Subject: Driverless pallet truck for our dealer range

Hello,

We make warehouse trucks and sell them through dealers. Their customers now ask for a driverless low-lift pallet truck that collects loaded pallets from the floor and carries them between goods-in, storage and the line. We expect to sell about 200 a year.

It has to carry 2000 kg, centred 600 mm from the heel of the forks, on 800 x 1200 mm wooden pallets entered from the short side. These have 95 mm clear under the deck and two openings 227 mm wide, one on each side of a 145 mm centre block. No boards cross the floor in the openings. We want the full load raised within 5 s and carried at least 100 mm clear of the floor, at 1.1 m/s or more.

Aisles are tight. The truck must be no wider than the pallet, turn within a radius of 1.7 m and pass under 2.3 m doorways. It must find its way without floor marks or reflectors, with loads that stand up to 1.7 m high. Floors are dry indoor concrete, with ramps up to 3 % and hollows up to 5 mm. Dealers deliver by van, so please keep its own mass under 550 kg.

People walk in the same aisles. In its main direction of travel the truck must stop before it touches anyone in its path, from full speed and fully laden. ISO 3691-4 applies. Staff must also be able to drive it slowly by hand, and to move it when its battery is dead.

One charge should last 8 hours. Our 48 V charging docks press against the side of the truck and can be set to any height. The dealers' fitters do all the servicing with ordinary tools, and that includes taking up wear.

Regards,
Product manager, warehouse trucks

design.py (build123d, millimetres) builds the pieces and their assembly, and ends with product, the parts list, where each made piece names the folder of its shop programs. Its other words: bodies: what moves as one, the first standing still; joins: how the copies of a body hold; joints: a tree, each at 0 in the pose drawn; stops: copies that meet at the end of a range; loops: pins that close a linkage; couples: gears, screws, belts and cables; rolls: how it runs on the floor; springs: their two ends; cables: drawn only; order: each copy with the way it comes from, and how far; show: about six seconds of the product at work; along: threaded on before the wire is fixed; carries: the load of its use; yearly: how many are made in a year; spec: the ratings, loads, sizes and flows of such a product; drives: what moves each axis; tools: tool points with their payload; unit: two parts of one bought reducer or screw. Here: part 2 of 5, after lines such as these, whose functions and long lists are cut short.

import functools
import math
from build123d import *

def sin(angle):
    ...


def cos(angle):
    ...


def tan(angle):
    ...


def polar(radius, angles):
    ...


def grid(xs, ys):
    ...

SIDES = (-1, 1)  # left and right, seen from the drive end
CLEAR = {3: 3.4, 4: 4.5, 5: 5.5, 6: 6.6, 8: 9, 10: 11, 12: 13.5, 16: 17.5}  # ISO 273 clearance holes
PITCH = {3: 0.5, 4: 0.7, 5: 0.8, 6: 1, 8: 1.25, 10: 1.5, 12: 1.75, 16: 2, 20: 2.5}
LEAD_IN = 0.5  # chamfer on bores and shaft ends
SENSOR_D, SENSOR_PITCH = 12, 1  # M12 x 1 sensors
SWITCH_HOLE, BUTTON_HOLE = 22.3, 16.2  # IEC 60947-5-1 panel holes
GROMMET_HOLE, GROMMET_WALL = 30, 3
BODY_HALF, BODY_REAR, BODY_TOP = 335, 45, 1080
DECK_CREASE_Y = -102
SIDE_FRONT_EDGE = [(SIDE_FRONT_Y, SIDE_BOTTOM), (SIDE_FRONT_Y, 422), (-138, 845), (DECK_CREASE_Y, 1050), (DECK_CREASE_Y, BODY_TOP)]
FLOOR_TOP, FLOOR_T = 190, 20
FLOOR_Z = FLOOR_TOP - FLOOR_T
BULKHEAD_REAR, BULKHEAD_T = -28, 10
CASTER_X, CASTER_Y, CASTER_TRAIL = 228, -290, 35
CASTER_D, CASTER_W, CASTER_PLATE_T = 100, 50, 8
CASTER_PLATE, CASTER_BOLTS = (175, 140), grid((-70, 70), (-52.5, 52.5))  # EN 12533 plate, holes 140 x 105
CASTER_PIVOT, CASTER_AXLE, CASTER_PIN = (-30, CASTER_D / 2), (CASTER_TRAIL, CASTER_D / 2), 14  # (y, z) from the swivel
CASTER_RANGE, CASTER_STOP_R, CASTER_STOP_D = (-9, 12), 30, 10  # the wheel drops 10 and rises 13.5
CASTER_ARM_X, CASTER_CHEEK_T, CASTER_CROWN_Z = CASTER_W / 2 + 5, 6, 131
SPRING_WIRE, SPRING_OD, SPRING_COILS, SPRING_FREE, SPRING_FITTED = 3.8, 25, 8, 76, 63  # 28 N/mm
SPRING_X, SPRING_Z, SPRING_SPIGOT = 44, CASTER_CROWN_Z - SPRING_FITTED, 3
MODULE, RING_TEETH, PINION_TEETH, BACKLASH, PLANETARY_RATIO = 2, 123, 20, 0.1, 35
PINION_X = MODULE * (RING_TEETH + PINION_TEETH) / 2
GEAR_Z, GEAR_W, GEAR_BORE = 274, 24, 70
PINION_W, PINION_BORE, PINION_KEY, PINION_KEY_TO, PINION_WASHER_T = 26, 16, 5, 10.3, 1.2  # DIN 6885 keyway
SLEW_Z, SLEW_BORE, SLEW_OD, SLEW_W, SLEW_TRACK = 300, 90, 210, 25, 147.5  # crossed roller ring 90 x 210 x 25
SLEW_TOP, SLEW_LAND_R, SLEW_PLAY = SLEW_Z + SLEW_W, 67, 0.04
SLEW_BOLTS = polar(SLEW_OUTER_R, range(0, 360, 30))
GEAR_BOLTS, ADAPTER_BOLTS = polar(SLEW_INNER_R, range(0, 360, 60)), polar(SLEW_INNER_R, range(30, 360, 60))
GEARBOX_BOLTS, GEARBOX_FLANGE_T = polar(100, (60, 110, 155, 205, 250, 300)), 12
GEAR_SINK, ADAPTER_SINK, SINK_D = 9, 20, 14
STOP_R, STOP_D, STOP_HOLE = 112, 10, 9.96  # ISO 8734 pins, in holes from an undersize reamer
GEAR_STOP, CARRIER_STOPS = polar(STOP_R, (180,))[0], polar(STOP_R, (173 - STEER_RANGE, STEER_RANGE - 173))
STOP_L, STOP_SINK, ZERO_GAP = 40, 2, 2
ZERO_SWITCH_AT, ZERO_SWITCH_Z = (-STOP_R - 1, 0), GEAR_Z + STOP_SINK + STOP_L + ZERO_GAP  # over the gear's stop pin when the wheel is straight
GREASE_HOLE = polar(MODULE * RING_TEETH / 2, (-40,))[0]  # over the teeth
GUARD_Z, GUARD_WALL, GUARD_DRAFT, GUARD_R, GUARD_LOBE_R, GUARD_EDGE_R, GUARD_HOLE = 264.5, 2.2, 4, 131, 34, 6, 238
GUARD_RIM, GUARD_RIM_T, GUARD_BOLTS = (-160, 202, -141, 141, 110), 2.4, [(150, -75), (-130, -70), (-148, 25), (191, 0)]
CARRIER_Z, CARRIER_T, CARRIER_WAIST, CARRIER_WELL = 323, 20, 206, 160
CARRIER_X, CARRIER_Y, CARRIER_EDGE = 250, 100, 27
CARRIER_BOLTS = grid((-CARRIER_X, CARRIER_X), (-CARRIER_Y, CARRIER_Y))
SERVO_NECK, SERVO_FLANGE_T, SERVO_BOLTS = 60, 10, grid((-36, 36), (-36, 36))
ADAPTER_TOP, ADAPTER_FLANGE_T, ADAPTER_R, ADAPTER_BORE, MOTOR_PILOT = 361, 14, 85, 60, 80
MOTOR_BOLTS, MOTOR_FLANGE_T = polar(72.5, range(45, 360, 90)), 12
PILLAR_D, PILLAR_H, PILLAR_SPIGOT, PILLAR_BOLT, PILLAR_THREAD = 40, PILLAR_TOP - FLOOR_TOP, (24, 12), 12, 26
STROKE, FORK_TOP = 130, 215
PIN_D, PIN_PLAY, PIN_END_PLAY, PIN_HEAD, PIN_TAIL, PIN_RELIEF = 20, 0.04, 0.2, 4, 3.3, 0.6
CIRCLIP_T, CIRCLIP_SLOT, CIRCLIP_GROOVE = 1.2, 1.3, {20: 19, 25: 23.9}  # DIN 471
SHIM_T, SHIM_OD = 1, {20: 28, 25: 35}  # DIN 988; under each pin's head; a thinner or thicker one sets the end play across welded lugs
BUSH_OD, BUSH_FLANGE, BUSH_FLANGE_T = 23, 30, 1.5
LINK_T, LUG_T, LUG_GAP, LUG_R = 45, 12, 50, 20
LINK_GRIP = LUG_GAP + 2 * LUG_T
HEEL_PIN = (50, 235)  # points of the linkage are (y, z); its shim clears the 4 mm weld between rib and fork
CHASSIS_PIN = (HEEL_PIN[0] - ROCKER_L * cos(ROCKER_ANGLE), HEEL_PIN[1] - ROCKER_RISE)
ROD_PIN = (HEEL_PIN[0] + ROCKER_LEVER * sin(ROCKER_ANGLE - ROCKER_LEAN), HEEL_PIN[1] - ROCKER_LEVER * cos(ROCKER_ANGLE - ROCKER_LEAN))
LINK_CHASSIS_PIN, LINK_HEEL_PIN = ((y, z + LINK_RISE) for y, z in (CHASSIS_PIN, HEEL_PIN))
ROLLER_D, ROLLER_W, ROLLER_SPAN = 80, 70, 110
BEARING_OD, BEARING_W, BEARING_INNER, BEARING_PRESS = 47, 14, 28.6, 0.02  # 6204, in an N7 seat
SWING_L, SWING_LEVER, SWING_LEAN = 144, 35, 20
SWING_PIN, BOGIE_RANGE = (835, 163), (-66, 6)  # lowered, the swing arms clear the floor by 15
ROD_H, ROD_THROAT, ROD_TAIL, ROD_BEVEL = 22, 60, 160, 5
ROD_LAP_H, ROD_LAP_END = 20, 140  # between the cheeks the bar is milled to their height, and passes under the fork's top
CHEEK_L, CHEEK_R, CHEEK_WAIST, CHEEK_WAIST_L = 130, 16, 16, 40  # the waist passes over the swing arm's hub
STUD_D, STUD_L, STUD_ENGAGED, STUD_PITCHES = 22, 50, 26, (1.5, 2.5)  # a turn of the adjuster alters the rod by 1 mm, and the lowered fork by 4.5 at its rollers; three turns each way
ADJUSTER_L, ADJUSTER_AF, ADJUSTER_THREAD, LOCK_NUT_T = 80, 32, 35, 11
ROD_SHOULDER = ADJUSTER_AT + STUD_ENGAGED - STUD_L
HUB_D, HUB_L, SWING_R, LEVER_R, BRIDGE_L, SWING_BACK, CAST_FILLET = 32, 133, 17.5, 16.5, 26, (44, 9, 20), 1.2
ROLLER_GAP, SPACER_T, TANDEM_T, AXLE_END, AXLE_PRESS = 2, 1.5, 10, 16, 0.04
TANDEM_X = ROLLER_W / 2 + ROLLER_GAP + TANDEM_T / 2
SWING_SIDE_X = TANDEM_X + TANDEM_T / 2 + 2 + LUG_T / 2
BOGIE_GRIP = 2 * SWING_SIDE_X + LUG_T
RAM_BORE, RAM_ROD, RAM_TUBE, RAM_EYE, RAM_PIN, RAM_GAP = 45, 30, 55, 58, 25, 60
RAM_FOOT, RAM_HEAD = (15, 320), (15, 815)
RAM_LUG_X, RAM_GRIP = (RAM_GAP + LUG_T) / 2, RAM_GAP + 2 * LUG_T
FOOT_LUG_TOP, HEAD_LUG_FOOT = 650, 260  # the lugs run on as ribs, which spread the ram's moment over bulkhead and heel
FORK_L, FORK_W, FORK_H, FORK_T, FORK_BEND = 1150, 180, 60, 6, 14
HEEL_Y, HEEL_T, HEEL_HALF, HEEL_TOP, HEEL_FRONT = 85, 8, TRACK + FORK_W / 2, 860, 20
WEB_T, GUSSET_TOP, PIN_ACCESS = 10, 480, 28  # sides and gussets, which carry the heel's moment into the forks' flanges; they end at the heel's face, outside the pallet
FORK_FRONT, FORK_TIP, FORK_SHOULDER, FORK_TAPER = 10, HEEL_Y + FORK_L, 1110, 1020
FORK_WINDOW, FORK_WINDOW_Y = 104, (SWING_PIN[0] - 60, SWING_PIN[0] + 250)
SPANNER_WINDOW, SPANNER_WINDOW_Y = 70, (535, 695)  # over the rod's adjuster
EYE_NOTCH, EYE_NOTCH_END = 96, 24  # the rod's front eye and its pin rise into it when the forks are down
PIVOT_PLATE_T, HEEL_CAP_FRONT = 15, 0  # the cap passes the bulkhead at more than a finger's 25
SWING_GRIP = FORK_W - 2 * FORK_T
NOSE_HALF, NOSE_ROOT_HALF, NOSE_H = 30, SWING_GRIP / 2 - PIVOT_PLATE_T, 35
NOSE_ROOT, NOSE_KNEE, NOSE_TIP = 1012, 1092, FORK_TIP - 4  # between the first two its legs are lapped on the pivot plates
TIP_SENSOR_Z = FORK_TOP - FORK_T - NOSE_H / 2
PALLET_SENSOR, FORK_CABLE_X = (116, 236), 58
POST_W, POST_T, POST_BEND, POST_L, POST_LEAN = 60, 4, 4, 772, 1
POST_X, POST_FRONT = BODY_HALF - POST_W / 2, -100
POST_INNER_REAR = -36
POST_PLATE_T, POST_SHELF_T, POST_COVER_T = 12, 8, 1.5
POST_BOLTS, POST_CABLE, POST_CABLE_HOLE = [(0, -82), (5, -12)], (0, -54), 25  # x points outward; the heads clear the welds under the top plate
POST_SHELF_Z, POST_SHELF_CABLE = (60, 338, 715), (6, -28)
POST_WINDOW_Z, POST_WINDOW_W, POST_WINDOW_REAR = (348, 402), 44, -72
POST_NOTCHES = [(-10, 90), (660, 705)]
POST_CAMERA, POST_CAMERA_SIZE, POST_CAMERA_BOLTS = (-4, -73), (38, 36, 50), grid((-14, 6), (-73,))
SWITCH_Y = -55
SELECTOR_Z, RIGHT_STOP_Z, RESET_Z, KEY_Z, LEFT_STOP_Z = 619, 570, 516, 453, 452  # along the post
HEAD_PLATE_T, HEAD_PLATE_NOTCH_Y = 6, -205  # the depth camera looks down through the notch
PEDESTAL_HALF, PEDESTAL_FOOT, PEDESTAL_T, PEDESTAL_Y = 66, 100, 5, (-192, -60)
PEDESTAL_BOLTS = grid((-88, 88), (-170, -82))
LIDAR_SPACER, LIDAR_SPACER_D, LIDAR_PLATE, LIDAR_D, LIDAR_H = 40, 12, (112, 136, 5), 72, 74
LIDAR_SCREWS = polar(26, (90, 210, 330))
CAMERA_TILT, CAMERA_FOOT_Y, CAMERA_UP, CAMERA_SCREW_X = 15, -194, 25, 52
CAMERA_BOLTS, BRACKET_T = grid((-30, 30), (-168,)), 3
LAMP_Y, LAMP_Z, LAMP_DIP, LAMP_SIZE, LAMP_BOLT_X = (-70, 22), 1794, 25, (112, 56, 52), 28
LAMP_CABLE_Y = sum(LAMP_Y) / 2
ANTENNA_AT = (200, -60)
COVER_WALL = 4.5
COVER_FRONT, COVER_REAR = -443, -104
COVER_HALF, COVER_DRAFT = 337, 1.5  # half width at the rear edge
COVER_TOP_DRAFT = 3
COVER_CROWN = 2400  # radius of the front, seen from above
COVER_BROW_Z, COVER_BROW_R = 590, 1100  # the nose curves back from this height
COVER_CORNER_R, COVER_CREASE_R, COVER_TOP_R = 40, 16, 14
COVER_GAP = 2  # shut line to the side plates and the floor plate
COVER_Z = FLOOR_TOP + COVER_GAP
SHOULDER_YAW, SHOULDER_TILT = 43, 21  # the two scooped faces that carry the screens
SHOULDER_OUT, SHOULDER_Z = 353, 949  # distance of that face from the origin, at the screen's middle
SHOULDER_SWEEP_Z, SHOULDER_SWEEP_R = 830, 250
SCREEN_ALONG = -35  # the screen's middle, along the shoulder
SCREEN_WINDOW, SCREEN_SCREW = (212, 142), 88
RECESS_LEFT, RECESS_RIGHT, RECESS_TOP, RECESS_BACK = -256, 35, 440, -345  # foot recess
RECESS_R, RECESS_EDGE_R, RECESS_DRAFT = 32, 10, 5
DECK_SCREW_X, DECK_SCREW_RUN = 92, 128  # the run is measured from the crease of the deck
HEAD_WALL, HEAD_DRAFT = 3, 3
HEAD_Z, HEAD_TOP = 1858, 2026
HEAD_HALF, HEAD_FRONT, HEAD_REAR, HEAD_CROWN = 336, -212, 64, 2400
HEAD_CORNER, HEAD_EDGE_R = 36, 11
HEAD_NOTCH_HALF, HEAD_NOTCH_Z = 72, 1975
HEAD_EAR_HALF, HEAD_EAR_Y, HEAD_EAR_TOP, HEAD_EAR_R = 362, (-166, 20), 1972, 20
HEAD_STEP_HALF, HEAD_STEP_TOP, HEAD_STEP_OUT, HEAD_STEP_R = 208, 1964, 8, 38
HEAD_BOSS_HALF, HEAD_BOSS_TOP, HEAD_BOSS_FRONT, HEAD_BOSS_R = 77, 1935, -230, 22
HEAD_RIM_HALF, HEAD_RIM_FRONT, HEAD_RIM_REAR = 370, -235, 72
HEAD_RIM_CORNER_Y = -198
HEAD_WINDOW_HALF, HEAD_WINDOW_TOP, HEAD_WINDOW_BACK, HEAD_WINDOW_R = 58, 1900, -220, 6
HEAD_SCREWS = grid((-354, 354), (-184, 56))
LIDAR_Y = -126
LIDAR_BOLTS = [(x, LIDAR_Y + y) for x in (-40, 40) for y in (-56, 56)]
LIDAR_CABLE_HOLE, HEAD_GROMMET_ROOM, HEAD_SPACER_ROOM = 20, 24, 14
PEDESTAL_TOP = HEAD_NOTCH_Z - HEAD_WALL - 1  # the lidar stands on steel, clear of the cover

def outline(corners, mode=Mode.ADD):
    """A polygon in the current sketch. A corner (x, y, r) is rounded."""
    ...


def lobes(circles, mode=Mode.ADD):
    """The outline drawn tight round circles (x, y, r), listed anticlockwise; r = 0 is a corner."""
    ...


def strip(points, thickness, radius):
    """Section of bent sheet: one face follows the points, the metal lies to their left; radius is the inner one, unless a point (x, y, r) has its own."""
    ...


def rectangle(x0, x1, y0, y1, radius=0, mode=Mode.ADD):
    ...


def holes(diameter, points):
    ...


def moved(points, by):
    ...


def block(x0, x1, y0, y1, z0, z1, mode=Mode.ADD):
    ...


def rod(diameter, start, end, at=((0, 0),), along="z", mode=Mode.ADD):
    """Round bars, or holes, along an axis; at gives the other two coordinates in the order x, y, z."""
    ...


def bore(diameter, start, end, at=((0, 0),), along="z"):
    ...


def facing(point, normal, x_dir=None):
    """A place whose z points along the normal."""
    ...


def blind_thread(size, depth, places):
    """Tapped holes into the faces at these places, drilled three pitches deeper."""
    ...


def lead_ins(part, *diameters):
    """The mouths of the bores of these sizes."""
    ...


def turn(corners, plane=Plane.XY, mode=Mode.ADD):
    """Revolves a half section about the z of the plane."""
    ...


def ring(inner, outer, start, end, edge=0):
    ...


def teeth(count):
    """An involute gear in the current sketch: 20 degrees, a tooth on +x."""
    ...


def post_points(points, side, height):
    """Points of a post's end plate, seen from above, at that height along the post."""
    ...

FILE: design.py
# ======================================================================== Portal and head
def post(side, switches):
    """A channel with a deep outer wall; z runs along it."""
    outer, inner = side * POST_W / 2, -side * POST_W / 2
    with BuildPart() as channel:
        with BuildSketch(Plane.XY.offset(1)):
            strip([(inner, POST_INNER_REAR), (inner, POST_FRONT), (outer, POST_FRONT), (outer, BODY_REAR)][::side], POST_T, POST_BEND)
        extrude(amount=POST_L - 2)
        with BuildSketch(Plane.XZ.offset(-POST_FRONT - POST_T)):  # the camera looks out round the inner corner
            rectangle(inner - side * 20, inner + side * POST_WINDOW_W, *POST_WINDOW_Z, 12)
        extrude(amount=POST_T, mode=Mode.SUBTRACT)
        with BuildSketch(Plane.YZ.offset(inner)):
            rectangle(POST_FRONT - 20, POST_WINDOW_REAR, *POST_WINDOW_Z, 12)
            for low, high in POST_NOTCHES:
                rectangle(POST_INNER_REAR - 12, POST_INNER_REAR + 20, low, high, 8)
        extrude(amount=POST_T + POST_BEND, both=True, mode=Mode.SUBTRACT)
        bore(SWITCH_HOLE, outer - side * POST_T, outer, grid((SWITCH_Y,), switches), "x")
    return channel.part


def make_left_post():
    return post(-1, (LEFT_STOP_Z,))


def make_right_post():
    return post(1, (SELECTOR_Z, RIGHT_STOP_Z, RESET_Z, KEY_Z))


def post_room(play):
    """The inside of the right post; its back runs aslant from wall to wall."""
    half, front = POST_W / 2 - POST_T - play, POST_FRONT + POST_T
    return [(-half, front, POST_BEND + 1), (half, front, POST_BEND + 1), (half, BODY_REAR - 4), (-half, POST_INNER_REAR - 2)]


def post_back(side=1):
    """The plane of that slanted back, at its middle; its y runs up the post."""
    outer, inner = (Vector(side * x, y) for x, y in post_room(0)[2:])
    return Plane(origin=(outer + inner) / 2, x_dir=(inner - outer) * side, z_dir=((inner - outer) * side).cross(Vector(0, 0, 1)))


def make_post_plate():
    with BuildPart() as plate:
        with BuildSketch():
            outline(post_room(0.15))
            holes(10, POST_BOLTS)
            holes(POST_CABLE_HOLE, [POST_CABLE])
        extrude(amount=POST_PLATE_T / 2, both=True)
    return plate.part


def make_post_shelf():
    with BuildPart() as shelf:
        with BuildSketch():
            outline(post_room(0))
            holes(POST_CABLE_HOLE, [POST_SHELF_CABLE])
            holes(CLEAR[4], POST_CAMERA_BOLTS)
        extrude(amount=POST_SHELF_T / 2, both=True)
        blind_thread(4, 10, [post_back().location])
    return shelf.part


def make_post_cover():
    with BuildPart() as cover:
        with BuildSketch():
            rectangle(-44, 44, POST_PLATE_T + 6, POST_L - POST_PLATE_T - 6, 3)
            holes(CLEAR[4], grid((0,), POST_SHELF_Z))
        extrude(amount=POST_COVER_T)
    return cover.part


def make_head_plate():
    with BuildPart() as plate:
        with BuildSketch(Plane.XY.offset(HEAD_Z - HEAD_PLATE_T)):
            add(head_rim())
            rectangle(-HEAD_WINDOW_HALF, HEAD_WINDOW_HALF, HEAD_RIM_FRONT - 20, HEAD_PLATE_NOTCH_Y, HEAD_WINDOW_R, Mode.SUBTRACT)
            for side in SIDES:
                holes(CLEAR[10], post_points(POST_BOLTS, side, POST_L - POST_PLATE_T / 2))
                holes(GROMMET_HOLE, post_points([POST_CABLE], side, POST_L - POST_PLATE_T / 2))
            holes(5, HEAD_SCREWS + CAMERA_BOLTS + PEDESTAL_BOLTS)
            holes(6, grid((-LAMP_BOLT_X, LAMP_BOLT_X), LAMP_Y) + [ANTENNA_AT])
            holes(GROMMET_HOLE, [(0, LAMP_CABLE_Y)])
        extrude(amount=HEAD_PLATE_T)
    return plate.part


def make_pedestal():
    top = PEDESTAL_TOP - PEDESTAL_T
    right = [(PEDESTAL_HALF - PEDESTAL_T, top), (PEDESTAL_HALF - PEDESTAL_T, HEAD_Z), (PEDESTAL_FOOT, HEAD_Z)]
    with BuildPart() as pedestal:
        with BuildSketch(Plane.XZ.offset(-PEDESTAL_Y[1])):
            strip([(-x, z) for x, z in right[::-1]] + right, PEDESTAL_T, PEDESTAL_T)
        extrude(amount=PEDESTAL_Y[1] - PEDESTAL_Y[0])
        bore(CLEAR[5], HEAD_Z, HEAD_Z + PEDESTAL_T, PEDESTAL_BOLTS)
        bore(5, top, top + PEDESTAL_T, LIDAR_BOLTS)
        bore(LIDAR_CABLE_HOLE, top, top + PEDESTAL_T, [(0, LIDAR_Y)])
    return pedestal.part


def make_lidar_plate():
    with BuildPart() as plate:
        with BuildSketch():
            RectangleRounded(*LIDAR_PLATE[:2], 10)
            holes(CLEAR[5], moved(LIDAR_BOLTS, (0, -LIDAR_Y)))
            holes(CLEAR[4], LIDAR_SCREWS)
            holes(LIDAR_CABLE_HOLE, [(0, 0)])
        extrude(amount=LIDAR_PLATE[2])
    return plate.part


def lidar_spacer_section():
    return ring(CLEAR[5], LIDAR_SPACER_D, 0, LIDAR_SPACER, 0.3)


def make_lidar_spacer():
    with BuildPart() as spacer:
        turn(lidar_spacer_section())
    return spacer.part


def camera_plane():
    """The front of the camera bracket, at the middle of the depth camera."""
    up = Vector(0, -sin(CAMERA_TILT), cos(CAMERA_TILT))
    return Plane(origin=Vector(0, CAMERA_FOOT_Y, HEAD_Z) + up * CAMERA_UP, x_dir=(1, 0, 0), z_dir=Vector(1, 0, 0).cross(up))


def make_camera_bracket():
    top = camera_plane().from_local_coords((0, 20, 0))
    with BuildPart() as bracket:
        with BuildSketch(Plane.YZ):
            strip([(top.Y, top.Z), (CAMERA_FOOT_Y, HEAD_Z), (CAMERA_BOLTS[0][1] + 12, HEAD_Z)], BRACKET_T, BRACKET_T)
        extrude(amount=CAMERA_SCREW_X + 7, both=True)
        bore(CLEAR[5], HEAD_Z, HEAD_Z + BRACKET_T, CAMERA_BOLTS)
        with Locations(camera_plane()):
            bore(3, -BRACKET_T, 0, grid((-CAMERA_SCREW_X, CAMERA_SCREW_X), (0,)))
            bore(12.5, -BRACKET_T, 0, [(0, 2)])
    return bracket.part


def make_lamp_bracket():
    half, top = LAMP_SIZE[0] / 2, HEAD_Z - HEAD_PLATE_T - LAMP_Z - BRACKET_T
    with BuildPart() as bracket:
        with BuildSketch(Plane.XZ):
            strip([(-half, -15), (-half, top), (half, top), (half, -15)], BRACKET_T, BRACKET_T)
        extrude(amount=15, both=True)
        fillet(bracket.edges().filter_by(Axis.X).group_by(Axis.Z)[0], 12)
        bore(CLEAR[6], -half - BRACKET_T, half + BRACKET_T, along="x")
        bore(CLEAR[6], top, top + BRACKET_T, grid((-LAMP_BOLT_X, LAMP_BOLT_X), (0,)))
    return bracket.part


# ======================================================================== Drive carrier and steering gear (about the steering axis)
def make_carrier():
    half_x, half_y = CARRIER_X + CARRIER_EDGE, CARRIER_Y + CARRIER_EDGE
    with BuildPart() as carrier:
        with BuildSketch(Plane.XY.offset(CARRIER_Z)):
            right = [(half_x, -half_y, 15), (half_x, CARRIER_EDGE - CARRIER_Y, 15), (CARRIER_WAIST, -40, 20), (CARRIER_WAIST, 40, 20), (half_x, CARRIER_Y - CARRIER_EDGE, 15), (half_x, half_y, 15)]
            outline(right + [(-x, y, r) for x, y, r in right[::-1]])
            holes(CARRIER_WELL, [(0, 0)])
            holes(SERVO_NECK, [(PINION_X, 0)])
            holes(CLEAR[PILLAR_BOLT], CARRIER_BOLTS)
            holes(8, SLEW_BOLTS)
            holes(6, moved(SERVO_BOLTS, (PINION_X, 0)))
            holes(STOP_HOLE, CARRIER_STOPS)
            holes(SENSOR_D, [ZERO_SWITCH_AT])
            holes(CLEAR[8], [GREASE_HOLE])
        extrude(amount=CARRIER_T)
        bore(SLEW_OD + SLEW_PLAY, CARRIER_Z, SLEW_TOP)  # centres the slewing ring
        blind_thread(5, 10, [facing((x, y, CARRIER_Z), (0, 0, -1)) for x, y in GUARD_BOLTS])
    return carrier.part


def ring_gear_section():
    tip, land, spigot = MODULE * (RING_TEETH + 2) / 2, SLEW_Z - GEAR_Z, SLEW_BORE / 2 - 0.02
    return [(GEAR_BORE / 2, 0, 1), (tip, 0), (tip, GEAR_W), (SLEW_LAND_R, GEAR_W, -0.5), (SLEW_LAND_R, land, LEAD_IN), (spigot, land, -0.5), (spigot, land + 6, 1), (GEAR_BORE / 2, land + 6, 1)]


def make_ring_gear():
    web = SLEW_LAND_R + 10
    with BuildPart() as gear:
        turn([(min(r, web), *rest) for r, *rest in ring_gear_section()])
        bore(CLEAR[8], 0, 2 * GEAR_W, GEAR_BOLTS)
        bore(SINK_D, 0, GEAR_SINK, GEAR_BOLTS)
        with BuildSketch():
            teeth(RING_TEETH)
            holes(2 * web, [(0, 0)])
            holes(10, GEARBOX_BOLTS)
            holes(STOP_HOLE, [GEAR_STOP])
        extrude(amount=GEAR_W)
    return gear.part


def pinion_section():
    tip = MODULE * (PINION_TEETH + 2) / 2
    return [(PINION_BORE / 2, 0, LEAD_IN), (tip, 0), (tip, PINION_W), (PINION_BORE / 2, PINION_W, LEAD_IN)]


def make_pinion():
    with BuildPart() as pinion:
        with BuildSketch():
            teeth(PINION_TEETH)
            holes(PINION_BORE, [(0, 0)])
        extrude(amount=PINION_W)
        chamfer(lead_ins(pinion.part, PINION_BORE), LEAD_IN)
        block(0, PINION_KEY_TO, -PINION_KEY / 2, PINION_KEY / 2, 0, PINION_W, Mode.SUBTRACT)
    return pinion.part


def guard_form(inset):
    """The gear guard as one solid below its rim. At inset = GUARD_WALL it is the forming tool."""
    less = inset * (1 - tan(GUARD_DRAFT))
    with BuildPart() as form:
        with BuildSketch(Plane.XY.offset(GUARD_Z + inset)):
            lobes([(0, 0, GUARD_R - less), (PINION_X, 0, GUARD_LOBE_R - less)])
        extrude(amount=CARRIER_Z - GUARD_Z - inset, taper=-GUARD_DRAFT)
        fillet(form.faces().sort_by(Axis.Z)[0].edges(), GUARD_EDGE_R - inset)
    return form.part


def guard_rim():
    with BuildSketch(mode=Mode.PRIVATE) as rim:
        rectangle(*GUARD_RIM)
    return rim.sketch


def make_gear_guard():
    """Keeps fingers and the wheel's grit off the greased teeth."""
    with BuildPart() as guard:
        with BuildSketch(Plane.XY.offset(CARRIER_Z)):
            add(guard_rim())
            holes(CLEAR[5], GUARD_BOLTS)
        extrude(amount=-GUARD_RIM_T)
        add(guard_form(0))
        root = guard.faces().filter_by(Plane.XY).filter_by_position(Axis.Z, CARRIER_Z - GUARD_RIM_T - 0.1, CARRIER_Z - 1)[0]
        fillet(root.inner_wires().sort_by(SortBy.LENGTH)[-1].edges(), GUARD_WALL)
        add(guard_form(GUARD_WALL), mode=Mode.SUBTRACT)
        bore(GUARD_HOLE, GUARD_Z, GUARD_Z + GUARD_WALL)
    return guard.part


def motor_adapter_section():
    top, spigot = ADAPTER_TOP - SLEW_TOP, SLEW_BORE / 2 - 0.02
    return [(ADAPTER_BORE / 2, -6, 1), (spigot, -6, 1), (spigot, 0, -0.5), (SLEW_LAND_R, 0, LEAD_IN), (SLEW_LAND_R, top - ADAPTER_FLANGE_T, -0.5), (ADAPTER_R, top - ADAPTER_FLANGE_T, 1),
            (ADAPTER_R, top, 1), (MOTOR_PILOT / 2, top, LEAD_IN), (MOTOR_PILOT / 2, top - 5, -0.5), (ADAPTER_BORE / 2, top - 5, 1)]


def make_motor_adapter():
    top = ADAPTER_TOP - SLEW_TOP
    with BuildPart() as adapter:
        turn(motor_adapter_section())
        bore(CLEAR[8], 0, top, ADAPTER_BOLTS)
        bore(SINK_D, top - ADAPTER_SINK, top, ADAPTER_BOLTS)
        bore(8, top - ADAPTER_FLANGE_T, top, MOTOR_BOLTS)
    return adapter.part


def make_caster_spring():
    with BuildPart() as spring:
        turn(ring(SPRING_OD - 2 * SPRING_WIRE, SPRING_OD, 0, SPRING_FITTED))
    return spring.part


# ======================================================================== Fork frame
def make_fork():
    half, bottom = FORK_W / 2, FORK_TOP - FORK_H
    flat = half - FORK_BEND - FORK_T
    with BuildPart() as fork:
        with BuildSketch(Plane.XZ.offset(-FORK_SHOULDER)):
            strip([(half, bottom), (half, FORK_TOP), (-half, FORK_TOP), (-half, bottom)], FORK_T, FORK_BEND)
        extrude(amount=FORK_SHOULDER - FORK_FRONT)
        with BuildSketch(Plane.XY.offset(FORK_TOP)):  # nose
            outline([(flat - 1, FORK_SHOULDER), (NOSE_HALF + 2, FORK_TIP, 20), (-NOSE_HALF - 2, FORK_TIP, 20), (1 - flat, FORK_SHOULDER)])
        extrude(amount=-FORK_T)
        with BuildSketch(Plane.XY.offset(FORK_TOP)):  # windows over the rollers and the adjuster, notches for the rocker and the ribs, and for the rod's eye
            rectangle(-FORK_WINDOW / 2, FORK_WINDOW / 2, *FORK_WINDOW_Y, 15)
            rectangle(-SPANNER_WINDOW / 2, SPANNER_WINDOW / 2, *SPANNER_WINDOW_Y, 20)
            rectangle(-LINK_GRIP / 2, LINK_GRIP / 2, 0, HEEL_Y - HEEL_T)
            rectangle(-EYE_NOTCH / 2, EYE_NOTCH / 2, 0, EYE_NOTCH_END, 4)
        extrude(amount=-FORK_T, mode=Mode.SUBTRACT)
        with BuildSketch(Plane.YZ):  # the flanges rise toward the tip and clear the swing pin
            outline([(FORK_TAPER, bottom), (FORK_SHOULDER, bottom), (FORK_SHOULDER, bottom + 14)])
            rectangle(SWING_PIN[0] - 18, SWING_PIN[0] + 18, bottom - 30, SWING_PIN[1] + 17, 15)
        extrude(amount=half, both=True, mode=Mode.SUBTRACT)
    return fork.part


def make_fork_nose():
    """A rib under the fork's tip; its legs carry the tip's moment back into the pivot plates and the flanges."""
    right = [(NOSE_ROOT_HALF, NOSE_ROOT), (NOSE_ROOT_HALF, NOSE_KNEE), (NOSE_HALF, NOSE_TIP)]
    with BuildPart() as nose:
        with BuildSketch(Plane.XY.offset(FORK_TOP - FORK_T)):
            strip(right + [(-x, y) for x, y in right[::-1]], FORK_T, FORK_BEND)
        extrude(amount=-NOSE_H)
        bore(SENSOR_D, NOSE_TIP - FORK_T, FORK_TIP, [(0, TIP_SENSOR_Z)], "y")
    return nose.part

def make_pivot_plate():
    """Carries the swing pin and the nose's leg, and doubles the fork's flange right into the heel, so that no weld ends where the fork bends most."""
    y, z = SWING_PIN
    top, low, front = FORK_TOP - FORK_T - FORK_BEND - 1, FORK_TOP - FORK_H + 4, FORK_FRONT + 6
    with BuildPart() as plate:
        with BuildSketch(Plane.YZ):
            outline([(front, low), (y - 45, low, 20), (y - 16, z - 17, 14), (y + 16, z - 17, 14), (y + 45, z + 4, 20), (NOSE_KNEE - 4, z + 4), (NOSE_KNEE - 4, top), (front, top)])
            holes(PIN_D, [SWING_PIN])
        extrude(amount=PIVOT_PLATE_T / 2, both=True)
        chamfer(lead_ins(plate.part, PIN_D), LEAD_IN)
    return plate.part


def make_heel():
    with BuildPart() as heel:
        with BuildSketch(Plane.XZ.offset(-HEEL_Y)):
            rectangle(-HEEL_HALF, HEEL_HALF, FORK_TOP, HEEL_TOP)
            holes(SENSOR_D, [PALLET_SENSOR])
        extrude(amount=HEEL_T)
    return heel.part


def heel_web(upper, pins, notches=()):
    """An upright web whose foot is lapped on a fork's flange; the heel pins pass through its holes."""
    low = FORK_TOP - FORK_H + 6
    with BuildPart() as web:
        with BuildSketch(Plane.YZ):
            outline([(HEEL_FRONT, low, 8), (HEEL_Y, low, 20), *upper])
            holes(PIN_ACCESS, pins)
            for y, z in notches:
                rectangle(y - 40, y + 16, z - 16, z + 16, 15, Mode.SUBTRACT)
        extrude(amount=WEB_T / 2, both=True)
    return web.part


def make_heel_side():
    return heel_web([(HEEL_Y, HEEL_TOP), (HEEL_FRONT, HEEL_TOP)], [HEEL_PIN, LINK_HEEL_PIN], [RAM_HEAD])  # the notch lets the reamer reach the ram's lugs


def make_heel_gusset():
    back = HEEL_Y - HEEL_T
    return heel_web([(HEEL_Y, FORK_TOP), (back, FORK_TOP), (back, GUSSET_TOP), (back - 12, GUSSET_TOP), (HEEL_FRONT, HEEL_PIN[1] + 10)], [HEEL_PIN])


def make_heel_rib():
    y, back, foot = HEEL_PIN[0], HEEL_Y - HEEL_T, FORK_TOP - FORK_T + 1
    with BuildPart() as rib:
        with BuildSketch(Plane.YZ):
            outline([(y - LUG_R - 2, foot, 10), (back, foot), (back, HEEL_TOP), (y - LUG_R, HEEL_TOP), (y - LUG_R, HEEL_PIN[1] + 80), (y - LUG_R - 2, HEEL_PIN[1] + 20)])
            holes(PIN_D, [HEEL_PIN, LINK_HEEL_PIN])
        extrude(amount=LUG_T / 2, both=True)
        chamfer(lead_ins(rib.part, PIN_D), LEAD_IN)
    return rib.part


def make_heel_cap():
    with BuildPart() as cap:
        with BuildSketch(Plane.XY.offset(HEEL_TOP)):
            rectangle(-HEEL_HALF - WEB_T, HEEL_HALF + WEB_T, HEEL_CAP_FRONT, HEEL_Y, 4)
        extrude(amount=HEEL_T)
    return cap.part


def make_ram_head_lug():
    (y, z), back = RAM_HEAD, HEEL_Y - HEEL_T
    with BuildPart() as lug:
        with BuildSketch(Plane.YZ):
            outline([(HEEL_CAP_FRONT + 8, HEEL_TOP), (y - RAM_PIN, z + 14, 20), (y - RAM_PIN, z - RAM_PIN, 22), (y + 10, z - 40, 30), (back - 34, z - 150, 100), (back - 10, HEAD_LUG_FOOT),
                     (back, HEAD_LUG_FOOT), (back, HEEL_TOP)])
            holes(RAM_PIN, [RAM_HEAD])
        extrude(amount=LUG_T / 2, both=True)
        chamfer(lead_ins(lug.part, RAM_PIN), LEAD_IN)
    return lug.part


# ======================================================================== Linkage
def make_rocker():
    with BuildPart() as rocker:
        with BuildSketch(Plane.YZ):
            lobes([(*CHASSIS_PIN, 22), (*ROD_PIN, 19), (*HEEL_PIN, 23)])
            holes(BUSH_OD, [CHASSIS_PIN, ROD_PIN, HEEL_PIN])
        extrude(amount=LINK_T / 2, both=True)
        chamfer(lead_ins(rocker.part, BUSH_OD), LEAD_IN)
    return rocker.part


def make_guide_link():
    with BuildPart() as link:
        with BuildSketch(Plane.YZ):
            lobes([(*LINK_CHASSIS_PIN, LUG_R), (*LINK_HEEL_PIN, LUG_R)])
            holes(BUSH_OD, [LINK_CHASSIS_PIN, LINK_HEEL_PIN])
        extrude(amount=LINK_T / 2, both=True)
        chamfer(lead_ins(link.part, BUSH_OD), LEAD_IN)
    return link.part


def stud_section(shoulder):
    return [(0, shoulder), (STUD_D / 2, shoulder), (STUD_D / 2, shoulder + STUD_L, 2), (0, shoulder + STUD_L)]


def rod_bar(shoulder):
    """Flat bar that ends in a threaded stud; z runs from its pin. Its edges are bevelled for the cheeks' flush welds."""
    reach, edge = ROD_BEVEL + 1, LUG_GAP / 2 + 1
    with BuildPart() as bar:
        block(-LUG_GAP / 2, LUG_GAP / 2, -ROD_LAP_H / 2, ROD_LAP_H / 2, ROD_THROAT, ROD_LAP_END)
        block(-LUG_GAP / 2, LUG_GAP / 2, -ROD_H / 2, ROD_H / 2, ROD_LAP_END, shoulder)
        turn(stud_section(shoulder))
        for x, y in grid((-edge, edge), (-ROD_LAP_H / 2, ROD_LAP_H / 2)):
            with BuildSketch(Plane((x, y, CHEEK_L))):
                RegularPolygon(reach, 4)
            extrude(amount=-CHEEK_L, mode=Mode.SUBTRACT)
            turn([(0, -reach), (reach, 0), (0, 0)], Plane((x, y, CHEEK_L), z_dir=(0, y, 0), x_dir=(x, 0, 0)), Mode.SUBTRACT)
    return bar.part


def make_lift_rod():
    return rod_bar(ROD_SHOULDER)


def make_rod_tail():
    return rod_bar(ROD_TAIL)


def make_rod_adjuster():
    """Hexagon sleeve with a fine thread toward the rod's middle and a coarse one behind, both right-handed; it is set with a spanner while all pins stay in, and locked by two nuts."""
    middle = ADJUSTER_L / 2
    with BuildPart() as adjuster:
        hexagon(ADJUSTER_AF, 0, ADJUSTER_L)
        for end, way, pitch in zip((0, ADJUSTER_L), (1, -1), STUD_PITCHES):
            bore(STUD_D, end, end + way * ADJUSTER_THREAD)
            bore(STUD_D - pitch, end, middle)
    return adjuster.part


def make_rod_cheek():
    """As high as the bar where its welds begin: 70 MPa under the rated load."""
    with BuildPart() as cheek:
        with BuildSketch(Plane.YZ) as flat:
            Circle(CHEEK_R)
            upper = [(0, CHEEK_WAIST / 2), (CHEEK_WAIST_L, CHEEK_WAIST / 2, 30), (ROD_THROAT - 6, ROD_LAP_H / 2, 30), (CHEEK_L, ROD_LAP_H / 2, 4)]
            outline([(y, -z, *r) for y, z, *r in upper] + upper[::-1])
            fillet(flat.vertices().filter_by_position(Axis.X, 1, CHEEK_R), 10)
            holes(PIN_D, [(0, 0)])
        extrude(amount=LUG_T / 2, both=True)
        chamfer(lead_ins(cheek.part, PIN_D), LEAD_IN)
    return cheek.part


def lever_eye():
    """The rod's pin, seen from the swing pin with y toward the bogie."""
    return -SWING_LEVER * sin(SWING_LEAN), SWING_LEVER * cos(SWING_LEAN)


def swing_arm_casting():
    """Hub, bridge, lever and both sides in one piece."""
    hub, flanks = HUB_D / 2, (LINK_T / 2, SWING_SIDE_X - LUG_T / 2, SWING_SIDE_X + LUG_T / 2)
    with BuildPart() as arm:
        with BuildSketch(Plane.YZ):
            lobes([(0, 0, hub), (BRIDGE_L, 0, hub)])
        extrude(amount=SWING_SIDE_X, both=True)
        with BuildSketch(Plane.YZ):
            lobes([(0, 0, SWING_R), (BRIDGE_L, 0, SWING_R), (*lever_eye(), LEVER_R)])
        extrude(amount=LINK_T / 2, both=True)
        with BuildSketch(*[Plane.YZ.offset(side * SWING_SIDE_X) for side in SIDES]):
            lobes([(0, 0, SWING_R), (SWING_L, 0, SWING_R), SWING_BACK])
        extrude(amount=LUG_T / 2, both=True)
        rod(HUB_D, -HUB_L / 2, HUB_L / 2, along="x")
        walls = [face for face in arm.faces().filter_by(Axis.X) if round(abs(face.center().X), 3) in flanks]
        fillet([edge for face in walls for root in face.inner_wires() for edge in root.edges()], CAST_FILLET)
    return arm.part


def make_swing_arm():
    with BuildPart() as arm:
        add(swing_arm_casting())
        bore(BUSH_OD, -HUB_L / 2, HUB_L / 2, [(0, 0), lever_eye()], "x")
        bore(PIN_D, -HUB_L / 2, HUB_L / 2, [(SWING_L, 0)], "x")
        chamfer(lead_ins(arm.part, BUSH_OD, PIN_D), LEAD_IN)
    return arm.part


def make_tandem_plate():
    with BuildPart() as plate:
        with BuildSketch(Plane.YZ):
            lobes([(-ROLLER_SPAN / 2, 0, 17), (0, 0, 24), (ROLLER_SPAN / 2, 0, 17), (0, 0, 24)])
            holes(BUSH_OD, [(0, 0)])
            holes(AXLE_END, grid((-ROLLER_SPAN / 2, ROLLER_SPAN / 2), (0,)))
        extrude(amount=TANDEM_T / 2, both=True)
        chamfer(lead_ins(plate.part, BUSH_OD, AXLE_END), LEAD_IN)
    return plate.part


def roller_axle_section():
    shoulder, end, seat, stub = TANDEM_X - TANDEM_T / 2, TANDEM_X + TANDEM_T / 2, PIN_D / 2 - 0.005, (AXLE_END + AXLE_PRESS) / 2
    upper = [(seat, shoulder, 0.3), (stub, shoulder, -0.5), (stub, end, 1), (0, end)]
    return [(r, -z, *rest) for r, z, *rest in upper[::-1]] + upper


def make_roller_axle():
    with BuildPart() as axle:
        turn(roller_axle_section())
    return axle.part


def make_roller_spacer():
    with BuildPart() as spacer:
        with BuildSketch():
            Circle(BEARING_INNER / 2 - 0.8)
            holes(PIN_D + 0.3, [(0, 0)])
        extrude(amount=SPACER_T / 2, both=True)
    return spacer.part


def pin_section(diameter, grip):
    """Headed pin; z = 0 lies under the head. Dry steel grips it harder than the lined bushes do, so it turns in these."""
    shank, head, tip = (diameter - PIN_PLAY) / 2, diameter / 2 + 3, pin_groove(diameter, grip)[2] + PIN_TAIL
    return [(0, -PIN_HEAD), (head, -PIN_HEAD, 0.8), (head, 0, 0.3), (shank, 0), (shank, tip, 1), (0, tip)]


def pin_groove(diameter, grip):
    """Diameter, start and end of the circlip's groove."""
    start = grip + SHIM_T + PIN_END_PLAY
    return CIRCLIP_GROOVE[diameter], start, start + CIRCLIP_SLOT


def pin(diameter, grip):
    floor, start, end = pin_groove(diameter, grip)
    with BuildPart() as part:
        turn(pin_section(diameter, grip))
        turn(ring(floor, diameter + 1, start, end), mode=Mode.SUBTRACT)
        turn(ring(diameter - PIN_RELIEF, diameter + 1, 0, CIRCLIP_SLOT), mode=Mode.SUBTRACT)
    return part.part


def make_link_pin():
    return pin(PIN_D, LINK_GRIP)


def make_swing_pin():
    return pin(PIN_D, SWING_GRIP)


def make_bogie_pin():
    return pin(PIN_D, BOGIE_GRIP)


def make_ram_pin():
    return pin(RAM_PIN, RAM_GRIP)


# ======================================================================== Skin
def shoulder_plane(side):
    """Upright plane square to a shoulder: its x points out of the truck, its y up."""
    out = Vector(side * sin(SHOULDER_YAW), -cos(SHOULDER_YAW), 0)
    return Plane(origin=(0, 0, 0), x_dir=out, z_dir=out.cross(Vector(0, 0, 1)))


def screen_plane(side):
    """The outer face of a shoulder at the middle of its screen."""
    out = shoulder_plane(side).x_dir
    along = Vector(cos(SHOULDER_YAW), side * sin(SHOULDER_YAW), 0)
    middle = out * SHOULDER_OUT + along * (side * SCREEN_ALONG) + Vector(0, 0, SHOULDER_Z)
    return Plane(origin=middle, x_dir=along, z_dir=out * cos(SHOULDER_TILT) + Vector(0, 0, sin(SHOULDER_TILT)))


def deck_slope():
    """The top of the red cover, on which the front of the deck lies; its y runs to the rear."""
    return Plane(origin=(0, DECK_CREASE_Y, BODY_TOP), x_dir=(1, 0, 0), z_dir=(0, -sin(COVER_TOP_DRAFT), cos(COVER_TOP_DRAFT)))


def side_outline(shift=0):
    """Front edge of a side plate as (y, z), from the bottom up."""
    return [(y + shift, z) for y, z in SIDE_FRONT_EDGE]


def sharp_edges(part, keep):
    """Edges of the part at which two faces meet at an angle, and which keep(edge) wants."""
    sides = {}
    for face in part.faces():
        for edge in face.edges():
            sides.setdefault(edge, []).append(face)
    return [e for e, f in sides.items() if len(f) == 2 and keep(e) and f[0].normal_at(e @ 0.5).get_angle(f[1].normal_at(e @ 0.5)) > 2]


@functools.cache
def cover_form(inset):
    """The red cover as one solid that runs on below and behind its trim lines. At inset = COVER_WALL it is the forming tool."""
    low, back = FLOOR_TOP - 40 + inset, COVER_REAR + 40 - inset
    front, brow = COVER_FRONT + inset, COVER_BROW_R - inset
    with BuildPart() as form:
        with BuildSketch(Plane.YZ):  # side view of the nose, swung about the crown's axis
            with BuildLine():
                nose = CenterArc((front + brow, COVER_BROW_Z), brow, 180, -30)
                Polyline(nose @ 1, (back + 50, (nose @ 1).Y), (back + 50, low), (front, low), nose @ 0)
            make_face()
        revolve(axis=Axis((0, COVER_FRONT + COVER_CROWN, 0), (0, 0, 1)))
        half = lambda y: COVER_HALF - inset + (y - COVER_REAR) * tan(COVER_DRAFT)
        with BuildSketch():
            Polygon((half(back), back), (-half(back), back), (-half(-500), -500), (half(-500), -500), align=None)
        extrude(amount=1300, mode=Mode.INTERSECT)
        split(bisect_by=deck_slope().offset(-inset), keep=Keep.BOTTOM)
        fillet(sharp_edges(form.part, lambda e: abs(e.center().X) > 300 and e.bounding_box().max.Y < -250 and e.bounding_box().size.Z > 100), COVER_CORNER_R - inset)
        for side in (-1, 1):  # the shoulders: a leaning plane that sweeps out to the corner
            with BuildSketch(shoulder_plane(side)):
                with BuildLine():
                    start = SHOULDER_OUT + (SHOULDER_Z - SHOULDER_SWEEP_Z) * tan(SHOULDER_TILT)
                    centre = (start + SHOULDER_SWEEP_R * cos(SHOULDER_TILT), SHOULDER_SWEEP_Z + SHOULDER_SWEEP_R * sin(SHOULDER_TILT))
                    sweep_out = CenterArc(centre, SHOULDER_SWEEP_R + inset, 180 + SHOULDER_TILT, 55)
                    top = sweep_out @ 0 + Vector(-sin(SHOULDER_TILT), cos(SHOULDER_TILT)) * 350
                    Polyline(sweep_out @ 0, top, ((sweep_out @ 1).X, top.Y), sweep_out @ 1)
                make_face()
            extrude(amount=400, both=True, mode=Mode.SUBTRACT)
        below_top = lambda e: deck_slope().to_local_coords(e @ 0.5).Z < -inset - 0.01
        ahead = lambda e: (e @ 0.5).Y < back - 0.01 and (e @ 0.5).Z > COVER_BROW_Z
        fillet(sharp_edges(form.part, lambda e: ahead(e) and below_top(e)), COVER_CREASE_R - inset)
        fillet(sharp_edges(form.part, ahead), COVER_TOP_R - inset)
        with BuildPart(mode=Mode.PRIVATE) as recess:  # foot recess, open at the bottom
            with BuildSketch(Plane.XZ.offset(-RECESS_BACK - inset)):
                shrink = (RECESS_BACK - COVER_FRONT) * tan(RECESS_DRAFT) - inset * (1 - tan(RECESS_DRAFT))
                with Locations(((RECESS_LEFT + RECESS_RIGHT) / 2, RECESS_TOP / 2)):
                    RectangleRounded(RECESS_RIGHT - RECESS_LEFT - 2 * shrink, RECESS_TOP - 2 * shrink, RECESS_R - shrink)
            extrude(amount=130, taper=-RECESS_DRAFT)
            fillet(recess.faces().sort_by(Axis.Y)[-1].edges(), 1.6 * RECESS_EDGE_R + inset)
        add(recess.part, mode=Mode.SUBTRACT)
        fillet(sharp_edges(form.part, lambda e: (e @ 0.5).Y < RECESS_BACK - 40 and low + 1 < (e @ 0.5).Z < COVER_BROW_Z), RECESS_EDGE_R - inset)
    return form.part


def make_red_cover():
    with BuildPart() as cover:
        add(cover_form(0))
        add(cover_form(COVER_WALL), mode=Mode.SUBTRACT)
        split(bisect_by=Plane.XY.offset(COVER_Z), keep=Keep.TOP)
        split(bisect_by=Plane.XZ.offset(-COVER_REAR), keep=Keep.TOP)
        edge = side_outline(-COVER_GAP)[:-1]
        with BuildSketch(Plane.YZ.offset(-COVER_HALF), Plane.YZ.offset(COVER_HALF)):  # the flanks end at the side plates
            Polygon((0, edge[0][1]), (0, edge[-1][1]), *edge[::-1], align=None)
        extrude(amount=30, both=True, mode=Mode.SUBTRACT)
        for side in (-1, 1):
            with BuildSketch(screen_plane(side)):
                RectangleRounded(*SCREEN_WINDOW, 4)
                with Locations((0, -SCREEN_SCREW), (0, SCREEN_SCREW)):
                    Circle(CLEAR[5] / 2)
            extrude(amount=COVER_WALL + 1, both=True, mode=Mode.SUBTRACT)
        with BuildSketch(deck_slope()):
            with Locations((-DECK_SCREW_X, -DECK_SCREW_RUN), (DECK_SCREW_X, -DECK_SCREW_RUN)):
                Circle(CLEAR[6] / 2)
        extrude(amount=COVER_WALL + 1, both=True, mode=Mode.SUBTRACT)
    return cover.part


def head_plan(inset, out=0):
    """The head's outline at its rim, crowned in front and with chamfered corners."""
    half, crown = HEAD_HALF - inset, HEAD_CROWN - inset + out
    corner = HEAD_CORNER - inset * (2 - math.sqrt(2))
    tip = HEAD_FRONT + HEAD_CROWN - math.sqrt(crown**2 - (half - corner) ** 2)
    rear = HEAD_REAR - inset
    with BuildSketch(mode=Mode.PRIVATE) as plan:
        with BuildLine():
            ThreePointArc((corner - half, tip), (0, HEAD_FRONT + inset - out), (half - corner, tip))
            Polyline((half - corner, tip), (half, tip + corner), (half, rear - corner), (half - corner, rear), (corner - half, rear), (-half, rear - corner),
               (-half, tip + corner), (corner - half, tip))
        make_face()
        fillet(plan.vertices(), 2.4 * HEAD_EDGE_R - inset)
    return plan.sketch


def head_arch(half, top, radius, inset):
    """Front view of a raised panel on the head: drafted sides and round upper corners."""
    foot = HEAD_Z - 20
    with BuildSketch(mode=Mode.PRIVATE) as arch:
        wide, narrow = (half - inset - (z - HEAD_Z) * tan(2 * HEAD_DRAFT) for z in (foot, top - inset))
        Polygon((-wide, foot), (wide, foot), (narrow, top - inset), (-narrow, top - inset), align=None)
        fillet(arch.vertices().group_by(Axis.Y)[-1], radius - inset)
    return arch.sketch


@functools.cache
def head_form(inset):
    """The head cover as one solid above its rim. At inset = HEAD_WALL it is the forming tool."""
    rim = Plane.XY.offset(HEAD_Z)
    above_rim = lambda e: (e @ 0.5).Z > HEAD_Z + 1
    with BuildPart(mode=Mode.PRIVATE) as core:
        with BuildSketch(rim):
            add(head_plan(inset))
        extrude(amount=HEAD_TOP - HEAD_Z - inset, taper=HEAD_DRAFT)
        with BuildSketch(Plane.XZ) as notch:  # the lidar's saddle
            half, floor = HEAD_NOTCH_HALF + inset * 0.9, HEAD_NOTCH_Z - inset
            Polygon((-half, floor), (half, floor), (half + 10, floor + 80), (-half - 10, floor + 80), align=None)
            fillet(notch.vertices().group_by(Axis.Y)[0], 6 + inset)
        extrude(amount=300, both=True, mode=Mode.SUBTRACT)
        fillet(sharp_edges(core.part, above_rim), HEAD_EDGE_R - inset)
    with BuildPart(mode=Mode.PRIVATE) as ears:  # room for the tops of the posts
        with BuildSketch(rim):
            with Locations((0, sum(HEAD_EAR_Y) / 2)):
                RectangleRounded(2 * (HEAD_EAR_HALF - inset), HEAD_EAR_Y[1] - HEAD_EAR_Y[0] - 2 * inset, HEAD_EAR_R + 10 - inset)
        extrude(amount=HEAD_EAR_TOP - HEAD_Z - inset, taper=HEAD_DRAFT)
        fillet(ears.faces().sort_by(Axis.Z)[-1].edges(), HEAD_EAR_R - inset)
    with BuildPart(mode=Mode.PRIVATE) as step:  # wide raised panel
        with BuildSketch(rim):
            add(head_plan(inset, HEAD_STEP_OUT))
        extrude(amount=HEAD_TOP - HEAD_Z, taper=HEAD_DRAFT)
        with BuildSketch(Plane.XZ.offset(100)):
            add(head_arch(HEAD_STEP_HALF, HEAD_STEP_TOP, HEAD_STEP_R, inset))
        extrude(amount=200, mode=Mode.INTERSECT)
        fillet(sharp_edges(step.part, lambda e: above_rim(e) and (e @ 0.5).Y < -190), HEAD_STEP_OUT - 1 - inset)
    with BuildPart(mode=Mode.PRIVATE) as boss:  # the camera's brow
        with BuildSketch(Plane.XZ.offset(100)):
            add(head_arch(HEAD_BOSS_HALF, HEAD_BOSS_TOP, HEAD_BOSS_R, inset))
        extrude(amount=200)
        split(bisect_by=rim, keep=Keep.TOP)
        split(bisect_by=Plane((0, HEAD_BOSS_FRONT + inset, HEAD_Z), z_dir=(0, cos(HEAD_DRAFT), -sin(HEAD_DRAFT))), keep=Keep.TOP)
        fillet(sharp_edges(boss.part, lambda e: above_rim(e) and (e @ 0.5).Y < -200), HEAD_STEP_OUT - inset)
    with BuildPart() as form:
        for lump in (core, ears, step, boss):
            add(lump.part)
    return form.part


def head_rim():
    """Outline of the head's rim, and of the plate under it."""
    with BuildSketch(mode=Mode.PRIVATE) as rim:
        with BuildLine():
            ThreePointArc((-HEAD_RIM_HALF, HEAD_RIM_CORNER_Y), (0, HEAD_RIM_FRONT), (HEAD_RIM_HALF, HEAD_RIM_CORNER_Y))
            Polyline((HEAD_RIM_HALF, HEAD_RIM_CORNER_Y), (HEAD_RIM_HALF, HEAD_RIM_REAR), (-HEAD_RIM_HALF, HEAD_RIM_REAR), (-HEAD_RIM_HALF, HEAD_RIM_CORNER_Y))
        make_face()
        fillet(rim.vertices(), 8)
    return rim.sketch


def make_head_cover():
    with BuildPart() as cover:
        with BuildSketch(Plane.XY.offset(HEAD_Z)):
            add(head_rim())
            holes(CLEAR[6], HEAD_SCREWS)  # wide, as ABS grows more than the plate
        extrude(amount=HEAD_WALL)
        add(head_form(0))
        add(head_form(HEAD_WALL), mode=Mode.SUBTRACT)
        with BuildSketch(Plane.XZ.offset(-HEAD_WINDOW_BACK)):  # camera window, open at the rim
            with Locations((0, HEAD_WINDOW_TOP - 40)):
                RectangleRounded(2 * HEAD_WINDOW_HALF, 80, HEAD_WINDOW_R)
        extrude(amount=40, mode=Mode.SUBTRACT)
        with BuildSketch(Plane.XY.offset(HEAD_NOTCH_Z)):
            with Locations(*LIDAR_BOLTS):
                Circle(HEAD_SPACER_ROOM / 2)
            with Locations((0, LIDAR_Y)):
                Circle(HEAD_GROMMET_ROOM / 2)
        extrude(amount=HEAD_WALL + 1, both=True, mode=Mode.SUBTRACT)
    return cover.part


# ======================================================================== Standard parts
SOCKET = {3: 2.5, 4: 3, 5: 4, 6: 5, 8: 6, 10: 8}
CAP_HEAD = {3: 5.5, 4: 7, 5: 8.5, 6: 10, 8: 13, 10: 16}
BUTTON_HEAD = {4: 7.6, 5: 9.5, 6: 10.5}
HEX_HEAD = {6: (10, 4), 12: (18, 7.5), 22: (32, 14)}


def hexagon(across, start, end, mode=Mode.ADD):
    extrude(Plane.XY.offset(start) * Face(Wire.make_polygon(polar(across / math.sqrt(3), range(0, 360, 60)))), end - start, dir=(0, 0, 1), mode=mode)


@functools.cache
def screw(standard, size, length):
    shank = [(0, -length), (size / 2, -length, min(0.12 * size, 0.6)), (size / 2, 0)]
    with BuildPart() as part:
        if standard == "ISO4762":
            turn(shank + [(CAP_HEAD[size] / 2, 0), (CAP_HEAD[size] / 2, size, size / 10), (0, size)])
            hexagon(SOCKET[size], 0.45 * size, size, Mode.SUBTRACT)
        elif standard == "ISO7380":
            rim, top = BUTTON_HEAD[size] / 2, 0.55 * size
            turn(shank + [(rim, 0), (rim, 0.15 * top), (0.85 * rim, 0.5 * top), (0.45 * rim, top), (0, top)])
            hexagon(SOCKET[size] - 1, 0.35 * top, top, Mode.SUBTRACT)
        elif standard == "ISO4017":
            turn(shank + [(0, 0)])
            hexagon(HEX_HEAD[size][0], 0, HEX_HEAD[size][1])
        else:  # set screw
            turn(shank + [(0, 0)])
    return part.part


def nut(size, height):
    with BuildPart() as part:
        hexagon(HEX_HEAD[size][0], 0, height)
        bore(size, 0, height)
    return part.part


def sleeve(inner, outer, start, end, edge=0):
    with BuildPart() as part:
        turn(ring(inner, outer, start, end, edge))
    return part.part


def make_stop_pin():
    with BuildPart() as part:
        turn([(0, 0), (STOP_D / 2, 0, 1), (STOP_D / 2, STOP_L, 1), (0, STOP_L)])
    return part.part


def standoff(size, across, length, stud):
    with BuildPart() as part:
        turn([(0, 0), (0.59 * across, 0, 0.08 * across), (0.59 * across, length, 0.08 * across), (0, length)])
        with BuildSketch():
            RegularPolygon(across / 2, 6, major_radius=False, rotation=30)
        extrude(amount=length, mode=Mode.INTERSECT)
        bore(size, 2, length)
        neck, relief = size / 2 - 0.65 * PITCH[size], -1.5 * PITCH[size]
        turn([(0, -stud), (size / 2, -stud, 0.6 * PITCH[size]), (size / 2, relief), (neck, relief), (neck, 0), (0, 0)])
    return part.part


def circlip(diameter):
    inner, lug = CIRCLIP_GROOVE[diameter] / 2, 4
    with BuildPart() as clip:
        with BuildSketch():
            with Locations((0, 0.5)):
                Circle(inner + 2.1)
            rectangle(-5.8, 5.8, -inner - lug, 0, 1)
            holes(2 * inner, [(0, 0)])
            rectangle(-1.8, 1.8, -inner - 2 * lug, 0, 0, Mode.SUBTRACT)
            holes(2, grid((-3.8, 3.8), (-inner - 1.8,)))
        extrude(amount=CIRCLIP_T)
    return clip.part


def shim(diameter):
    return sleeve(diameter + 0.1, SHIM_OD[diameter], 0, SHIM_T)


def flanged_bush(length):
    inner, outer, flange = PIN_D / 2, BUSH_OD / 2, BUSH_FLANGE / 2
    with BuildPart() as bush:
        turn([(inner, BUSH_FLANGE_T - length), (outer, BUSH_FLANGE_T - length, LEAD_IN), (outer, 0), (flange, 0), (flange, BUSH_FLANGE_T), (inner, BUSH_FLANGE_T, LEAD_IN)])
    return bush.part


GROMMETS = {  # hole, and the plate's thickness
    "Bulkhead grommet": (GROMMET_HOLE, BULKHEAD_T),
    "Floor grommet": (GROMMET_HOLE, FLOOR_T),
    "Post grommet": (POST_CABLE_HOLE, POST_PLATE_T),
    "Shelf grommet": (POST_CABLE_HOLE, POST_SHELF_T),
    "Lamp grommet": (GROMMET_HOLE, HEAD_PLATE_T),
    "Lidar grommet": (LIDAR_CABLE_HOLE, PEDESTAL_T),
}


def grommet(name):
    r, panel = GROMMETS[name][0] / 2, GROMMETS[name][1]
    with BuildPart() as rubber:
        turn([(r - GROMMET_WALL, -2), (r + 3, -2, 0.8), (r + 3, 0), (r, 0), (r, panel), (r + 1, panel), (r - 1, panel + 3), (r - GROMMET_WALL, panel + 3)])
    return rubber.part


# ======================================================================== Bought units: running gear
def make_caster_plate():
    with BuildPart() as plate:
        with BuildSketch(Plane.XY.offset(FLOOR_Z)):
            RectangleRounded(*CASTER_PLATE, 10)
            holes(CLEAR[10], CASTER_BOLTS)
        extrude(amount=-CASTER_PLATE_T)
        turn([(0, 142), (30, 142), (30, 147), (33, 150), (30, 153), (30, 158), (38, 158), (38, FLOOR_Z - CASTER_PLATE_T), (0, FLOOR_Z - CASTER_PLATE_T)])
    return plate.part


def spring_seats(z, way):
    """A spigot for each of a caster's two springs."""
    for side in SIDES:
        inside = SPRING_OD / 2 - SPRING_WIRE
        turn([(0, 0), (inside - 0.5, 0), (inside - 2, way * SPRING_SPIGOT), (0, way * SPRING_SPIGOT)], Plane.XY.offset(z).shift_origin((side * SPRING_X, CASTER_TRAIL, z)))


def make_caster_fork():
    """Swivel head with the arm's pivot and its two stop pins."""
    leg, (y, z), rim = CASTER_ARM_X + CASTER_CHEEK_T + 0.5, CASTER_PIVOT, SPRING_OD / 2 + 1
    with BuildPart() as fork:
        with BuildSketch(Plane.YZ.offset(leg), Plane.YZ.offset(-leg - CASTER_CHEEK_T)):
            lobes([(y - 14, 138, 0), (y, z, 14), (10, 138, 0)])
        extrude(amount=CASTER_CHEEK_T)
        with BuildSketch(Plane.XY.offset(CASTER_CROWN_Z)):
            lobes([(6 - leg - CASTER_CHEEK_T, y - 10, 6), (leg + CASTER_CHEEK_T - 6, y - 10, 6), (SPRING_X, CASTER_TRAIL, rim), (-SPRING_X, CASTER_TRAIL, rim)])
        extrude(amount=138 - CASTER_CROWN_Z)
        spring_seats(CASTER_CROWN_Z, -1)
        rod(CASTER_PIN, -leg, leg, [CASTER_PIVOT], "x")
        for side in SIDES:
            rod(CASTER_STOP_D, side * CASTER_ARM_X, side * leg, [(y, z + CASTER_STOP_R)], "x")
        turn([(0, 138), (40, 138), (40, 157.5), (30.1, 157.5), (30.1, 153), (33.1, 150), (30.1, 147), (30.1, 141.9), (0, 141.9)])  # ball race
    return fork.part


def make_caster_arm():
    """Two cheeks with the springs' seats; the ends of their slots are the stops."""
    (y, z), (droop, rise), rim = CASTER_PIVOT, CASTER_RANGE, SPRING_OD / 2 + 1
    with BuildPart() as arm:
        with BuildSketch(Plane.YZ.offset(CASTER_ARM_X), Plane.YZ.offset(-CASTER_ARM_X - CASTER_CHEEK_T)):
            lobes([(y, z, 15), (*CASTER_AXLE, 15), (y, z + CASTER_STOP_R, 17)])
            rectangle(CASTER_TRAIL - rim, CASTER_TRAIL + rim + 20, SPRING_Z, SPRING_Z + 40, mode=Mode.SUBTRACT)
            holes(12, [CASTER_AXLE])
            holes(CASTER_PIN + 0.1, [CASTER_PIVOT])
            SlotArc(Edge.make_circle(CASTER_STOP_R, Plane((y, z, 0)), 90 - rise, 90 - droop), CASTER_STOP_D + 0.1, mode=Mode.SUBTRACT)
        extrude(amount=CASTER_CHEEK_T)
        for side in SIDES:
            block(side * CASTER_ARM_X, side * (SPRING_X + rim), CASTER_TRAIL - rim, CASTER_TRAIL + rim, SPRING_Z - 6, SPRING_Z)
        spring_seats(SPRING_Z, 1)
        block(-CASTER_ARM_X, CASTER_ARM_X, y - 14, y - 9, z - 4, z + 30)
    return arm.part


def make_caster_axle():
    """The axle bolt with its nut, bushes and side discs."""
    half = CASTER_ARM_X
    with BuildPart() as axle:
        rod(12, -half - 6, half + 18)
        rod(20, -half, half)
        for side in SIDES:
            turn([(0, side * (half - 3)), (36, side * (half - 4)), (36, side * (half - 2)), (0, side * half)])
        hexagon(18, -half - 13.5, -half - 6)
        hexagon(18, half + 6, half + 16)
    return axle.part


def make_caster_wheel():
    with BuildPart() as wheel:
        turn([(10.05, -CASTER_W / 2), (CASTER_D / 2, -CASTER_W / 2, -6), (CASTER_D / 2, CASTER_W / 2, -6), (10.05, CASTER_W / 2)])
    return wheel.part


def make_gearbox_seal():
    """DIN 3760 lip seal, drawn a little into its seat and onto its shaft."""
    shaft, seat = HUB_BEARING[0] / 2, HUB_BEARING[1] / 2 + 0.4
    with BuildPart() as seal:
        turn([(shaft + 1, 0), (seat, 0, 0.5), (seat, 7), (seat - 2, 7), (seat - 2, 2), (shaft + 2.5, 2), (shaft + 2, 6), (shaft + 0.6, 6), (shaft - 0.5, 4.5)])
    return seal.part
